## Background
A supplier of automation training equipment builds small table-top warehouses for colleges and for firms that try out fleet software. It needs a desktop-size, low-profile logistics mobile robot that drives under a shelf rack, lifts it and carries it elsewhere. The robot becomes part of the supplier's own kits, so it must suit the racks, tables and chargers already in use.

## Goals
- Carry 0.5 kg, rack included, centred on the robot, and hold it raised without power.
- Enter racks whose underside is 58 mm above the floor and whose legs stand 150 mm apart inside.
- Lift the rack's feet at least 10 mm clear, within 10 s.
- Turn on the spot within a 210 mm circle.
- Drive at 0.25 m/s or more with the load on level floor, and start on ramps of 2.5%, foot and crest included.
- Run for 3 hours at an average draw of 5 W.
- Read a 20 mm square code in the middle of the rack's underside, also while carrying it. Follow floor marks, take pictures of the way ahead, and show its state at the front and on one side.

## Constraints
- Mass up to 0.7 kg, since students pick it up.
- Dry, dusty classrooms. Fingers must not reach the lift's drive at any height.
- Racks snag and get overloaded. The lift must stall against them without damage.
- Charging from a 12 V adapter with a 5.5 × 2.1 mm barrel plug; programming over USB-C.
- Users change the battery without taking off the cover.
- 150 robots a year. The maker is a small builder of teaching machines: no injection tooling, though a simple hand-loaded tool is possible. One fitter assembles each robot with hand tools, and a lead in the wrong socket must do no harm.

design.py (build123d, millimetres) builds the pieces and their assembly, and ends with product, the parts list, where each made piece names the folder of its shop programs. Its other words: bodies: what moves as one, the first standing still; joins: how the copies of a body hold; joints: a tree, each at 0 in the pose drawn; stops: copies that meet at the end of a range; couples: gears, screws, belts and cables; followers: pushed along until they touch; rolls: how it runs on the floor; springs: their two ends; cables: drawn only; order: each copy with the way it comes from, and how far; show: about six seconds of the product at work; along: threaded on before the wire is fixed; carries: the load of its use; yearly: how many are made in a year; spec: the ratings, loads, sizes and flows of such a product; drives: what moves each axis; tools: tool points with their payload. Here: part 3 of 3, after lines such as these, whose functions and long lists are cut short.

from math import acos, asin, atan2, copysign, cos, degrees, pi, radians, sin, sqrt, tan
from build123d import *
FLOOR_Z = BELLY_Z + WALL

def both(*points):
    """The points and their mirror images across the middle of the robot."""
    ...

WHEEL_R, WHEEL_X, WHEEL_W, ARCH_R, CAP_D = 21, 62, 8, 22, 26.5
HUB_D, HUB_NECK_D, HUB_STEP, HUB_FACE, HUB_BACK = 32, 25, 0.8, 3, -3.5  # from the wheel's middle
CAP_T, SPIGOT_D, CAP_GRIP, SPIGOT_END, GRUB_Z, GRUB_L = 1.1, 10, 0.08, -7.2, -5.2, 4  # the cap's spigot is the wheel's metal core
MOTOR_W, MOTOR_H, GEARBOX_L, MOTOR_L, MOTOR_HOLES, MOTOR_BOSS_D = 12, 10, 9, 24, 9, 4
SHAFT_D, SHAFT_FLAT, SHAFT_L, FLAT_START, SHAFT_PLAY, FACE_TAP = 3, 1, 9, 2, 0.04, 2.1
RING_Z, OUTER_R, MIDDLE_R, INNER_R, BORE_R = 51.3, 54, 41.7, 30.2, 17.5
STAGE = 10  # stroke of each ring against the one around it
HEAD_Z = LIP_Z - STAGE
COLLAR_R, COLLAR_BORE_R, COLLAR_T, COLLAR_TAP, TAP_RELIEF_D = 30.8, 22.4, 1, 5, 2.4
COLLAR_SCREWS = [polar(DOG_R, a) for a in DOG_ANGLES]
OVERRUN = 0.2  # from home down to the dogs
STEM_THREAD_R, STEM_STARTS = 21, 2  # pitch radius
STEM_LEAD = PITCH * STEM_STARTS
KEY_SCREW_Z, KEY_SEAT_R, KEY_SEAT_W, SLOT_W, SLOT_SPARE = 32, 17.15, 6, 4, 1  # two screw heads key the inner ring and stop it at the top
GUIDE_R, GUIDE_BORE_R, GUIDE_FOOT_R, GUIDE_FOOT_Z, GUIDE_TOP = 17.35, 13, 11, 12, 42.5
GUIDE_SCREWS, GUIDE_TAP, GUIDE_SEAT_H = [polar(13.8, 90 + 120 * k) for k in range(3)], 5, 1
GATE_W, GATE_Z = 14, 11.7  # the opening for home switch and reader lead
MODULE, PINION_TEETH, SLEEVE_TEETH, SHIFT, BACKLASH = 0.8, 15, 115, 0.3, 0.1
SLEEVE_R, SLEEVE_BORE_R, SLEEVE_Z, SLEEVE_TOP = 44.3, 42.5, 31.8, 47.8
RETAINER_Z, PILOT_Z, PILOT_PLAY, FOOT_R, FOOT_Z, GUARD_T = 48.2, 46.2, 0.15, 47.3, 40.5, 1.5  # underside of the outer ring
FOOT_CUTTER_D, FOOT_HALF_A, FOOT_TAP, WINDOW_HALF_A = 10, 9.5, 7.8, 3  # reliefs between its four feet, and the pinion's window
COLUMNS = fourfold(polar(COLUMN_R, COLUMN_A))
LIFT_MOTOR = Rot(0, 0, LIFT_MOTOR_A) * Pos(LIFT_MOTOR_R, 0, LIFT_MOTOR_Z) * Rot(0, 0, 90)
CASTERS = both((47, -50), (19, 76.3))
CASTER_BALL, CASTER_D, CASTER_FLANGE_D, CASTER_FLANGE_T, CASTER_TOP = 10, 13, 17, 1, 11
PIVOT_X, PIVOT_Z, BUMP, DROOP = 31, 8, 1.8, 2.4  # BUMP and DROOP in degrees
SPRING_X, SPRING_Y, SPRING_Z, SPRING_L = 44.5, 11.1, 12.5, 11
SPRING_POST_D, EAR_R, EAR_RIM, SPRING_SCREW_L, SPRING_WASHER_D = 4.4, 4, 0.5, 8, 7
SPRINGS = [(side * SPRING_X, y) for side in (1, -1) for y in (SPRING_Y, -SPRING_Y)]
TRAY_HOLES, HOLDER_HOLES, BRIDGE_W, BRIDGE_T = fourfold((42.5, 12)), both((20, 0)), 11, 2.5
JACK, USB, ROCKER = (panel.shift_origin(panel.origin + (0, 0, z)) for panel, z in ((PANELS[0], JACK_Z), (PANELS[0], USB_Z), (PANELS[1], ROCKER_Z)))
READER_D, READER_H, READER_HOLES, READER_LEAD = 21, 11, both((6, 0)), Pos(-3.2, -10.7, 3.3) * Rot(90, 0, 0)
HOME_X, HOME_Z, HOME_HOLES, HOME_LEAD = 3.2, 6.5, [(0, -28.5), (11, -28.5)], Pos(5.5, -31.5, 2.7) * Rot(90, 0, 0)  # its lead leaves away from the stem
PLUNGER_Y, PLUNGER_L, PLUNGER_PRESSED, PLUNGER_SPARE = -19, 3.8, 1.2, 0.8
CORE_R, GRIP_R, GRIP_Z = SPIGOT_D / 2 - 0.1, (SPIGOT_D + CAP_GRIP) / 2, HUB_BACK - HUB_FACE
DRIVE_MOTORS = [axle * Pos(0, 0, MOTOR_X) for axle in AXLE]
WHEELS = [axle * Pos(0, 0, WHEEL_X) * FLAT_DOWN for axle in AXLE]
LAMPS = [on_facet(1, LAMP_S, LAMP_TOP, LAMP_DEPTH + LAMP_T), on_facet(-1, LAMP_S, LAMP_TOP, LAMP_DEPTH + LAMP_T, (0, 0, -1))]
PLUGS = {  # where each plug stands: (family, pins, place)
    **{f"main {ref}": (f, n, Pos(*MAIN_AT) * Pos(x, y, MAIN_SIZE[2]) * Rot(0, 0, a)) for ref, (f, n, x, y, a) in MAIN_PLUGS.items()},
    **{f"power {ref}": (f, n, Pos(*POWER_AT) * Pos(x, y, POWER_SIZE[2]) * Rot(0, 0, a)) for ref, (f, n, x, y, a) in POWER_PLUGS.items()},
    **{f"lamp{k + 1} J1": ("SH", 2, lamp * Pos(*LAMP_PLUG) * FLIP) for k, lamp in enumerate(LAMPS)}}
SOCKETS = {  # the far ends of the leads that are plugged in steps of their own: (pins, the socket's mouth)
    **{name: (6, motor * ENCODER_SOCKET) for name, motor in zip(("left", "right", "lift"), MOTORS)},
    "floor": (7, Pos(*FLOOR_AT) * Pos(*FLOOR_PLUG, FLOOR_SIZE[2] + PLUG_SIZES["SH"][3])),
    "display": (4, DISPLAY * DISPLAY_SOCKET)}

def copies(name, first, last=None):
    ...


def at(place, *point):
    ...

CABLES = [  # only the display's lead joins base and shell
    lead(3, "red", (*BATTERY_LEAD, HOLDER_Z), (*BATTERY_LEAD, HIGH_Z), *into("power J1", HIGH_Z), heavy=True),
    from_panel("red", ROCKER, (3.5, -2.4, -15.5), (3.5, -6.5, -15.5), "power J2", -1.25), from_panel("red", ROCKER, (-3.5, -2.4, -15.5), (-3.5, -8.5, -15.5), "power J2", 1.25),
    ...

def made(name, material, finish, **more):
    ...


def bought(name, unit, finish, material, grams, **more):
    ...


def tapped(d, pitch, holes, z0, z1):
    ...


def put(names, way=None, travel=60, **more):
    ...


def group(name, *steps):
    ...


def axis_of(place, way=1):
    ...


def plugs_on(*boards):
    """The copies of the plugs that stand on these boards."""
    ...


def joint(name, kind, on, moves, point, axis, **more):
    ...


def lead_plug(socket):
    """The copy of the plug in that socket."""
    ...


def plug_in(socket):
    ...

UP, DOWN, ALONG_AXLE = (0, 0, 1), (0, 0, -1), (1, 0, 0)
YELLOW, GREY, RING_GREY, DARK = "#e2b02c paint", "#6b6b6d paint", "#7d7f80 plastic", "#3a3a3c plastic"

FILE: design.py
GEARMOTOR = "N20 gear motor 6 V 100:1 150 rpm 0.7 A stall, output shaft in sintered bushes for 5 N radial, with magnetic encoder"
CASTER, HOME_SWITCH = "ball caster unit 10 mm, flanged press-in type, 30 N", "micro limit switch module 3.3 V 10 mA, 2 mm travel, solder pads"
BOARDS = {"main": "Main board-1", "power": "Power board-1", "lamp1": "Lamp board-1", "lamp2": "Lamp board-2"}
HOLDERS = {"left": "Gearmotor-1", "right": "Gearmotor-2", "lift": "Gearmotor-3", "floor": "Header SH7-1", "display": "Display-1"}
HANDS, BALLS = ((1, "left", 1), (2, "right", -1)), [f"{end} {hand} ball" for end in ("front", "rear") for hand in ("left", "right")]
MOTOR_RATED, MOTOR_PEAK, MOTOR_RPM = 0.03, 0.032, 150  # N m at 0.25 A and at the wheels' current limit, and rpm without load
LIFT_TORQUE, LIFT_EFFICIENCY = 0.0135, 0.125  # N m at the lift motor's current limit; gear, thread and thrust washer together, dry
RATIO = SLEEVE_TEETH / PINION_TEETH
LIFT_NEWTONS = round(LIFT_TORQUE * RATIO * LIFT_EFFICIENCY * 2 * pi * 1000 / STEM_LEAD)

product = {
    "name": "Low-profile logistics mobile robot",
    "yearly": 150,

    "pieces": {
        **made("Base", "PA12", GREY), **made("Shell", "PA12", YELLOW), **made("Deck", "ABS", RING_GREY),
        **made("Display bezel", "aluminium 5052-H32", YELLOW), **made("Display cover", "acrylic", "#3c4048 clear"), **made("Front frame", "PA12", DARK),
        **made("Window", "acrylic", "#2a2a2c clear"), **made("Diffuser", "acrylic", "white plastic"),
        **made("Motor bracket", "PA12", DARK), **made("Motor plate", "aluminium 5052-H32", "aluminium"),
        **made("Hub", "acetal (POM)", DARK), **made("Tyre", "rubber NR", "#77777a rubber"),
        **made("Wheel cap", "aluminium 6061-T6", "aluminium",
               threads=[{"male": False, "d": 2, "pitch": 0.4, "from": [0, CORE_R, GRUB_Z - HUB_FACE], "to": [0, SHAFT_FLAT, GRUB_Z - HUB_FACE]}]),
        **made("Pivot block", "PA12", DARK), **made("Wheel spring", "stainless steel 304", "stainless steel"), **made("Battery tray", "ABS", RING_GREY),
        **made("Lift support", "PA12", DARK), **made("Thrust washer", "PTFE", "white plastic"),
        **made("Drive sleeve", "acetal (POM)", "ivory plastic"), **made("Pinion", "brass C360", "brass"),
        **made("Outer ring", "acetal (POM)", RING_GREY, threads=tapped(2.5, 0.45, COLUMNS, FOOT_Z, FOOT_Z + FOOT_TAP)), **made("Middle ring", "acetal (POM)", RING_GREY),
        **made("Inner ring", "PA12", RING_GREY, threads=tapped(2, 0.4, COLLAR_SCREWS, HEAD_Z, HEAD_Z + COLLAR_TAP)),
        **made("Platform facing", "rubber NR", "#7d7f80 rubber"), **made("Lift collar", "aluminium 5052-H32", "aluminium"),
        **made("Guide tube", "acetal (POM)", DARK, threads=tapped(2, 0.4, GUIDE_SCREWS, FLOOR_Z, FLOOR_Z + GUIDE_TAP) + [
            {"male": False, "d": 2, "pitch": 0.4, "from": [s * KEY_SEAT_R, 0, KEY_SCREW_Z], "to": [s * GUIDE_BORE_R, 0, KEY_SCREW_Z]} for s in (1, -1)]),
        **made("Main board", "FR4", "green plastic"), **made("Power board", "FR4", "green plastic"),
        **made("Floor board", "FR4", "black plastic"), **made("Lamp board", "FR4", "white plastic"),
        **bought("Gearmotor", GEARMOTOR, "steel", "steel", 11, threads=tapped(1.6, 0.35, both((MOTOR_HOLES / 2, 0)), 0, -FACE_TAP)),
        **bought("Motor shaft", GEARMOTOR, "steel", "steel", 1),
        **bought("Caster housing", CASTER, "black plastic", "acetal (POM)", 1.2), **bought("Caster ball", CASTER, "stainless steel", "stainless steel", 4.1),
        **bought("Home switch", HOME_SWITCH, "black plastic", "FR4", 0.9), **bought("Switch plunger", HOME_SWITCH, "red plastic", "acetal (POM)", 0.01),
        **bought("Camera", "camera module OV2640 3.3 V 0.4 W, 8 pins (SPI and I2C), board 34 x 24", "#55565a plastic", "FR4", 6),
        **bought("Display", "OLED display module 0.96 inch SSD1306 I2C 3.3 V 0.1 W, narrow type, board 24.7 x 27", "#3c4048 plastic", "glass", 3),
        **bought("USB socket", "USB-C panel socket, snap-in, USB 2.0, with 5.1k CC resistors", "black plastic", "PA6", 1.5),
        **bought("Code reader", "2D code reader module UART 3.3 V 0.3 W, solder pads", "black plastic", "ABS", 4, threads=tapped(2, 0.4, READER_HOLES, 0, 4.8)),
        # The holder's protection board, thermistor and clips are not drawn
        **bought("Cell holder", "holder for two 18650 cells in series, spring clips, with 3 A protection and balancing board and NTC thermistor", "black plastic", "PA6", 16,
                 threads=tapped(2, 0.4, HOLDER_HOLES, 0, 4.8)),
        **bought("Deck screw", "countersunk thread-forming micro screw 1.6 x 6, JCIS head 2.4", "blackened steel", "steel", 0.1,
                 threads=[{"male": True, "d": 1.6, "pitch": -0.64, "from": [0, 0, -0.7], "to": [0, 0, -6]}]),
        **bought("Gearbox screw", "countersunk screw ISO 7046 M1.6 x 4", "zinc steel", "steel", 0.07,
                 threads=[{"male": True, "d": 1.6, "pitch": 0.35, "from": [0, 0, -0.7], "to": [0, 0, -4]}]),
        **bought("Block screw", "countersunk thread-forming screw ISO 7050 2.2 x 6.5", "zinc steel", "steel", 0.2,
                 threads=[{"male": True, "d": 2.2, "pitch": -0.8, "from": [0, 0, -1.2], "to": [0, 0, -6.5]}]),
        **bought("Spring screw", "pan-head thread-forming screw 2.2 x 8 with captive washer 7", "zinc steel", "steel", 0.5,
                 threads=[{"male": True, "d": 2.2, "pitch": -0.99, "from": [0, 0, 0], "to": [0, 0, -SPRING_SCREW_L]}]),
        **bought("Header SH7", "JST SH header, 7 pins, top entry", "white plastic", "PA6", 0.1),
        **{name: unit for pins, _ in SOCKETS.values()
           for name, unit in bought(f"Lead plug SH{pins}", f"JST SH keyed plug, {pins} pins, crimped to its lead", "white plastic", "PA6", 0.02 * pins).items()},
        # On the main, power and lamp boards a plug is drawn as one piece with its header; only the header is soldered, and the plug is crimped to its lead
        **{name: unit for family, pins, _ in PLUGS.values()
           for name, unit in bought(f"Plug {family}{pins}", f"JST {family} connector, {pins} pins, header with keyed plug", "white plastic", "PA6", 0.1 * pins).items()},
        "Display screw": {"bought": "ISO7045 M1.6x6", "finish": "stainless steel"}, "Cell": {"bought": "CELL 18650", "finish": "blue plastic", "grams": 45},
        # The machine screws are bought with a nylon locking patch, which their names leave out
        **{name: {"bought": unit} for name, unit in {
            "Body screw": "ISO4762 M2.5x6", "Lift screw": "ISO4762 M2.5x25", "Display nut": "ISO4032 M1.6",
            "Floor screw": "ISO10642 M2x6", "Tray screw": "ISO10642 M2x6", "Holder screw": "ISO10642 M2x6", "Motor screw": "ISO7045 M1.6x3",
            "Front screw": "TAPPING 1.6x5", "Plate screw": "TAPPING 2.2x6.5", "Board screw": "TAPPING 2.2x6.5", "Sensor screw": "ISO7045 M2x4",
            "Body insert": "INSERT M2.5x4", "Base insert": "INSERT M2x4", "Key screw": "ISO4762 M2x4", "Collar screw": "ISO4762 M2x5", "Sensor insert": "INSERT M2x3",
            "Pivot pin": "ISO2338 2x18", "Set screw": "ISO4026 M2x4",
            "Stop switch": "SWITCH rocker", "Charge socket": "JACK 5.5x2.1", "Socket nut": "ISO4035 M8x1"}.items()}},
    "bodies": {
        "frame": ["Base-1"],
        **{f"{side} wheel": [f"{name}-{k}" for name in ("Motor shaft", "Hub", "Tyre", "Wheel cap", "Set screw")] for k, side, _ in HANDS},
        **{f"{side} bracket": [f"Motor bracket-{k}", f"Gearmotor-{k}", *copies("Gearbox screw", 2 * k - 1, 2 * k), lead_plug(side)] for k, side, _ in HANDS},
        "pinion": ["Motor shaft-3", "Pinion-1"], "sleeve": ["Drive sleeve-1"], "middle ring": ["Middle ring-1"],
        "platform": ["Inner ring-1", "Platform facing-1", "Lift collar-1", *copies("Collar screw", 2)], "plunger": ["Switch plunger-1"],
        **{ball: [f"Caster ball-{k}"] for k, ball in enumerate(BALLS, 1)}},
    "joins": [
        *[[f"Tyre-{k}", f"Hub-{k}", "press"] for k in (1, 2)],  # stretched over the hub's knurl, and drawn with its bores as moulded
        *[[f"Wheel cap-{k}", f"Hub-{k}", "press"] for k in (1, 2)],  # by its knurled spigot
        ["Pinion-1", "Motor shaft-3", "glue"],  # retaining compound; the flat carries the torque
        *[[f"Pivot pin-{k}", f"Pivot block-{k}", "press"] for k in (1, 2)], *[[housing, "Base-1", "press"] for housing in copies("Caster housing", 4)],
        *[[lead_plug(socket), holder, "press"] for socket, holder in HOLDERS.items()], ["Header SH7-1", "Floor board-1", "solder"],  # SH plugs hold by friction
        # The inserts are melted in, and their knurls are not drawn
        *[[insert, "Shell-1", "press"] for insert in copies("Body insert", 6)], *[[insert, "Front frame-1", "press"] for insert in copies("Body insert", 7, 8)],
        *[[insert, "Base-1", "press"] for insert in copies("Base insert", 4) + copies("Sensor insert", 4)],
        *[[pane, "Front frame-1", "glue"] for pane in ("Window-1", *copies("Diffuser", 2))],
        ["Display cover-1", "Display-1", "glue"], ["Platform facing-1", "Inner ring-1", "glue"],  # clear bonding tape; contact adhesive
        ["Stop switch-1", "Base-1", "snap"], ["USB socket-1", "Base-1", "snap"], *[[cell, "Cell holder-1", "snap"] for cell in copies("Cell", 2)],
        *[[plug, board, "solder"] for key, board in BOARDS.items() for plug in plugs_on(key)]],
    "joints": [
        # a wheel hangs down on its stop when the robot is lifted off the floor
        *[joint(f"{side} suspension", "hinge", "frame", f"{side} bracket", (way * PIVOT_X, 0, PIVOT_Z), (0, -way, 0), range=[-DROOP, BUMP], lifted=True) for _, side, way in HANDS],
        *[joint(f"{side} wheel", "hinge", f"{side} bracket", f"{side} wheel", (way * WHEEL_X, 0, WHEEL_R), ALONG_AXLE) for _, side, way in HANDS],
        joint("lift stage 2", "slide", "frame", "platform", (0, 0, RING_Z), UP, range=[-OVERRUN, 2 * STAGE]),  # one STAGE more than the middle ring
        joint("lift stage 1", "slide", "frame", "middle ring", (0, 0, RING_Z), UP, range=[0, STAGE]),
        joint("sleeve", "hinge", "frame", "sleeve", (0, 0, SLEEVE_Z), UP),
        joint("pinion", "hinge", "frame", "pinion", at(LIFT_MOTOR, 0, 0, 0), UP),
        joint("plunger", "slide", "frame", "plunger", (HOME_X, PLUNGER_Y, GATE_Z), UP, range=[-PLUNGER_SPARE, PLUNGER_PRESSED]),
        *[joint(ball, "ball", "frame", ball, (x, y, CASTER_BALL / 2), ALONG_AXLE, slack=True) for ball, (x, y) in zip(BALLS, CASTERS)]],
    "couples": [
        {"follows": "sleeve", "drive": "lift stage 2", "ratio": -360 / STEM_LEAD, "starts": STEM_STARTS, "between": ["Drive sleeve-1", "Inner ring-1"]},
        {"follows": "pinion", "drive": "sleeve", "ratio": -RATIO, "between": ["Pinion-1", "Drive sleeve-1"]}],
    "followers": [{"joint": "lift stage 1", "between": ["Middle ring-1", "Lift collar-1"], "toward": -1},
                  {"joint": "plunger", "between": ["Switch plunger-1", "Inner ring-1"], "toward": 1}],
    "stops": [
        {"joint": "lift stage 2", "at": -OVERRUN, "between": ["Collar screw-1", "Drive sleeve-1"]}, {"joint": "lift stage 2", "at": 2 * STAGE, "between": ["Inner ring-1", "Key screw-1"]},
        {"joint": "lift stage 1", "at": 0, "between": ["Middle ring-1", "Outer ring-1"]},  # at the top it hangs on the platform's collar, under its rim
        *[{"joint": f"{side} suspension", "at": angle, "between": [f"Motor bracket-{k}", stop]} for k, side, _ in HANDS for angle, stop in ((-DROOP, "Base-1"), (BUMP, "Lift support-1"))]],
    "springs": [{"copy": f"Wheel spring-{k}", "from": ["left bracket" if x > 0 else "right bracket", [x, y, SPRING_Z]], "to": ["frame", [x, y, SPRING_Z + SPRING_L]]}
                for k, (x, y) in enumerate(SPRINGS, 1)],
    "rolls": {"along": [0, -1, 0], "wheels": [["left wheel", "Tyre-1"], ["right wheel", "Tyre-2"], *[[f"{ball}.turn", f"Caster ball-{k}"] for k, ball in enumerate(BALLS, 1)]]},
    "drives": [
        *[{"joint": name, "by": [f"Gearmotor-{k}", f"Motor shaft-{k}"], "rated": MOTOR_RATED, "peak": MOTOR_PEAK, "speed": MOTOR_RPM * 6} for k, name in ((1, "left wheel"), (2, "right wheel"))],
        # The motor drives pinion, sleeve and platform, in that order; the couples name the chain from the platform back
        {"joint": "lift stage 2", "by": ["Gearmotor-3", "Motor shaft-3"], "rated": LIFT_NEWTONS, "peak": LIFT_NEWTONS, "speed": round(MOTOR_RPM / 60 / RATIO * STEM_LEAD, 1)}],
    "tools": [{"on": "Inner ring-1", "at": [0, 0, RING_Z], "payload_kg": 0.5}],
    "carries": [{"on": ["Inner ring-1"], "newtons": 5}],
    # Rails: 7.4 V from the cells through protection board, 3 A fuse and stop switch; 6 V from the power board's 3 A converter (under 1.6 A with
    #   all motors at their limits); 3.3 V 0.6 A from the main board's converter.
    # Charging: the socket (power J3) takes a 12 V 1.5 A adapter, or any from 10 to 20 V. The power board's LTC4002 charges at 1.5 A to 8.4 V,
    #   ahead of the stop switch, and only while the holder's thermistor reads 0 to 50 C; it ends the charge by its timer.
    #   A 100 uF electrolytic damps the adapter's lead, so a live 20 V plug brings under 22 V to the charger, which bears 24 V; a TVS takes spikes.
    # Battery and thermistor: power J1. Stop switch: power J2, in the live core, so it cuts the drives.
    # Power J4 to main J1: 6 V, the battery's divided voltage, the charger's status and ground.
    # Wheel motors, 6 V, 0.25 A rated, and their encoders: the two bridges of U3, main J2 and J3. Lift motor and encoder: U4, main J4.
    #   The wheels' bridges are limited to 0.27 A (0.6 W in a stalled winding), and the controller reads their current and both drivers' fault line.
    #   A resistor loads U4's idle bridge, so that the driver's open-load test leaves that line free.
    #   The lift's is limited to 0.115 A, so that it meets its top stop with about 35 N even when greased; twice that is allowed to back off a stop.
    #   Once loose, the lift goes down with its current held just above what lowering takes, and reverses at a stall.
    #   Under a rack that is too heavy, that force goes into the four casters; the base sags 0.25 mm, which the wheels' springs take up.
    #   The controller ramps the wheels at 1 m/s2, and a bridge holds its motor by shorting it. Both drivers sleep until the controller wakes them.
    # Camera: SPI and I2C, main J5. Floor sensors: three analogue inputs and their lamps' switch, pins 1 to 6 of floor J1 to those of main J6. Display: I2C, main J7.
    # Camera, code reader and home switch have their leads soldered on.
    # Code reader: UART, main J8. Home switch: input with pull-up, pins 1 and 2 of main J9. Lamps, 6 V 85 mA each: switched by Q1, main J10 and J11.
    # Programming and console: USB socket to main J12; reset and boot buttons through the belly.
    "cables": CABLES,
    "order": [
        put("Base-1"), put(copies("Sensor insert", 3, 4), UP), put(copies("Base insert", 4) + copies("Sensor insert", 2), DOWN, 10),
        *[put([f"Caster housing-{k}", f"Caster ball-{k}"], DOWN, 15) for k in range(1, 5)],
        # Floor board, code reader and home switch each get their lead on the bench. The floor board's goes up through its window, the reader's slips
        # under the duct's roof, and the switch shuts the duct. All three are pressed into their eyes, and their free ends lie toward the nose.
        group("floor sensor", put("Floor board-1"), put("Header SH7-1", UP), plug_in("floor")), put("@floor sensor", DOWN, 15), put(copies("Sensor screw", 2), DOWN, 10),
        put("Code reader-1", UP), put(copies("Floor screw", 4, 5), DOWN, 10),
        put(["Home switch-1", "Switch plunger-1"], UP), put(copies("Sensor screw", 3, 4), UP),
        put("Stop switch-1", tuple(ROCKER.z_dir), 25), put("Charge socket-1", tuple(JACK.z_dir), 20), put("Socket nut-1", path=[[round(-12 * v, 2) for v in JACK.z_dir], [0, 0, 30]]),
        put("USB socket-1", tuple(USB.z_dir), 20), put("Cell holder-1", DOWN, 30), put(copies("Holder screw", 2), UP),
        # Each wheel motor gets its lead first, then its bracket and pivot; the unit drops over the spring posts, and the lead is pressed into its eye.
        *[step for (k, side, _), place in zip(HANDS, DRIVE_MOTORS) for step in (
            group(f"drive {k}", put([f"Gearmotor-{k}", f"Motor shaft-{k}"]), plug_in(side), put(f"Motor bracket-{k}", axis_of(place), 35),
                  put(copies("Gearbox screw", 2 * k - 1, 2 * k), axis_of(place), 15), put(f"Pivot block-{k}", DOWN, 15), put(f"Pivot pin-{k}", (0, 1, 0), 25)),
            put(f"@drive {k}", UP))],
        put(copies("Block screw", 4), DOWN, 10), put(copies("Wheel spring", 4), UP, 20), put(copies("Spring screw", 4), UP, 20),
        group("controller", put("Main board-1"), put(plugs_on("main"), UP)), put("@controller", path=[[0, -3, 0], [0, 0, 60]]),
        group("supply", put("Power board-1"), put(plugs_on("power"), UP)), put("@supply", UP), put(copies("Board screw", 4), UP),
        # Nothing covers the boards yet. From above: floor, reader, home and wheel leads into main J6, J8, J9, J2 and J3; battery, switch and socket into power J1 to J3.
        put("Lift support-1", UP), put("Thrust washer-1", UP),
        group("lift motor", put(["Gearmotor-3", "Motor shaft-3"]), plug_in("lift"), put("Motor plate-1", UP, 15), put(copies("Motor screw", 2), UP, 15), put("Pinion-1", UP, 15)),
        put("@lift motor", UP), put(copies("Plate screw", 2), UP),
        # Before the rings: the lift motor's lead into main J4; the supply, USB and display leads into the support's eyes, and into power J4 and main J1, J12 and J7.
        group("platform", put("Inner ring-1"), put("Platform facing-1", UP, 10), put("Guide tube-1", DOWN, 45), put("Key screw-1", (1, 0, 0), 20), put("Key screw-2", (-1, 0, 0), 20),
              put("Middle ring-1", DOWN, 50), put("Lift collar-1", DOWN, 40), put(copies("Collar screw", 2), DOWN, 40)),
        # The thread is greased, and the platform is screwed in by either start until the dogs meet; nothing has to be timed.
        group("rings", put("Drive sleeve-1"), put("Outer ring-1", UP, 20), put("@platform", UP, 48, lead=STEM_LEAD, at=[0, 0, 0])),
        put("@rings", UP), put(copies("Lift screw", 4), DOWN, 50), put(copies("Floor screw", 3), DOWN, 10),
        *[group(f"lamp {k}", put(f"Lamp board-{k}"), put(plugs_on(f"lamp{k}"), axis_of(lamp, -1), 10)) for k, lamp in enumerate(LAMPS, 1)],
        group("front", put("Front frame-1"), put(copies("Body insert", 7, 8), DOWN, 10),
              *[step for k, lamp in enumerate(LAMPS, 1) for step in (put(f"@lamp {k}", axis_of(lamp, -1), 30), put(copies("Front screw", 2 * k - 1, 2 * k), axis_of(lamp, -1), 30))],
              put("Camera-1", (0, 1, 0), 35), put(copies("Front screw", 5, 6), (0, 1, 0), 35), put("Window-1", (0, -1, 0), 35),
              *[put(f"Diffuser-{k}", axis_of(lamp), 30) for k, lamp in enumerate(LAMPS, 1)]),
        # Camera and lamps get their leads on the bench; once the front is down, these go from above into main J5, J10 and J11.
        put("@front", UP), put(copies("Body screw", 7, 8), DOWN, 15),
        group("screen", put("Display-1"), put("Display cover-1", (1, 0, 0), 10)),
        group("hood", put("Shell-1"), put(copies("Body insert", 6), DOWN, 10), put("@screen", (-1, 0, 0), 15), put("Display bezel-1", (1, 0, 0), 10),
              put(copies("Display screw", 4), (1, 0, 0), 10), put(copies("Display nut", 4), (-1, 0, 0), 10),
              # The shell lies on its left side beside the base, and the display's lead is plugged through its open underside.
              plug_in("display")),
        # As the shell comes down, the lead's loop folds behind the fence; the shell lifts off again and lies aside without unplugging.
        put("@hood", UP), put(copies("Body screw", 6), DOWN, 15),
        *[step for k, place in enumerate(WHEELS, 1) for step in (
            group(f"wheel {k}", put(f"Hub-{k}"), put(f"Tyre-{k}", axis_of(place), 15), put(f"Wheel cap-{k}", axis_of(place), 10)), put(f"@wheel {k}", axis_of(place), 20))],
        put(copies("Set screw", 2), DOWN, 25),
        put("Deck-1", UP, 10), put(copies("Deck screw", 16), UP, 15),
        put(copies("Cell", 2), DOWN, 30), put("Battery tray-1", DOWN, 10), put(copies("Tray screw", 4), DOWN, 10)],
    "show": [{"light": True, "seconds": 0.5}, {"move": {"roll": 120}, "seconds": 1.5}, {"move": {"lift stage 2": 2 * STAGE}, "seconds": 2},
             {"move": {"roll": 0}, "seconds": 1.5}, {"move": {"lift stage 2": 0}, "seconds": 1.5}],
    "spec": {"size": [132.5, 180, RING_Z], "grams": 500, "volts": 7.4, "watts": 5, "run_hours": 3,
             "loads": [{"on": "Inner ring-1", "newtons": 5, "way": [0, 0, -1]}]},
}
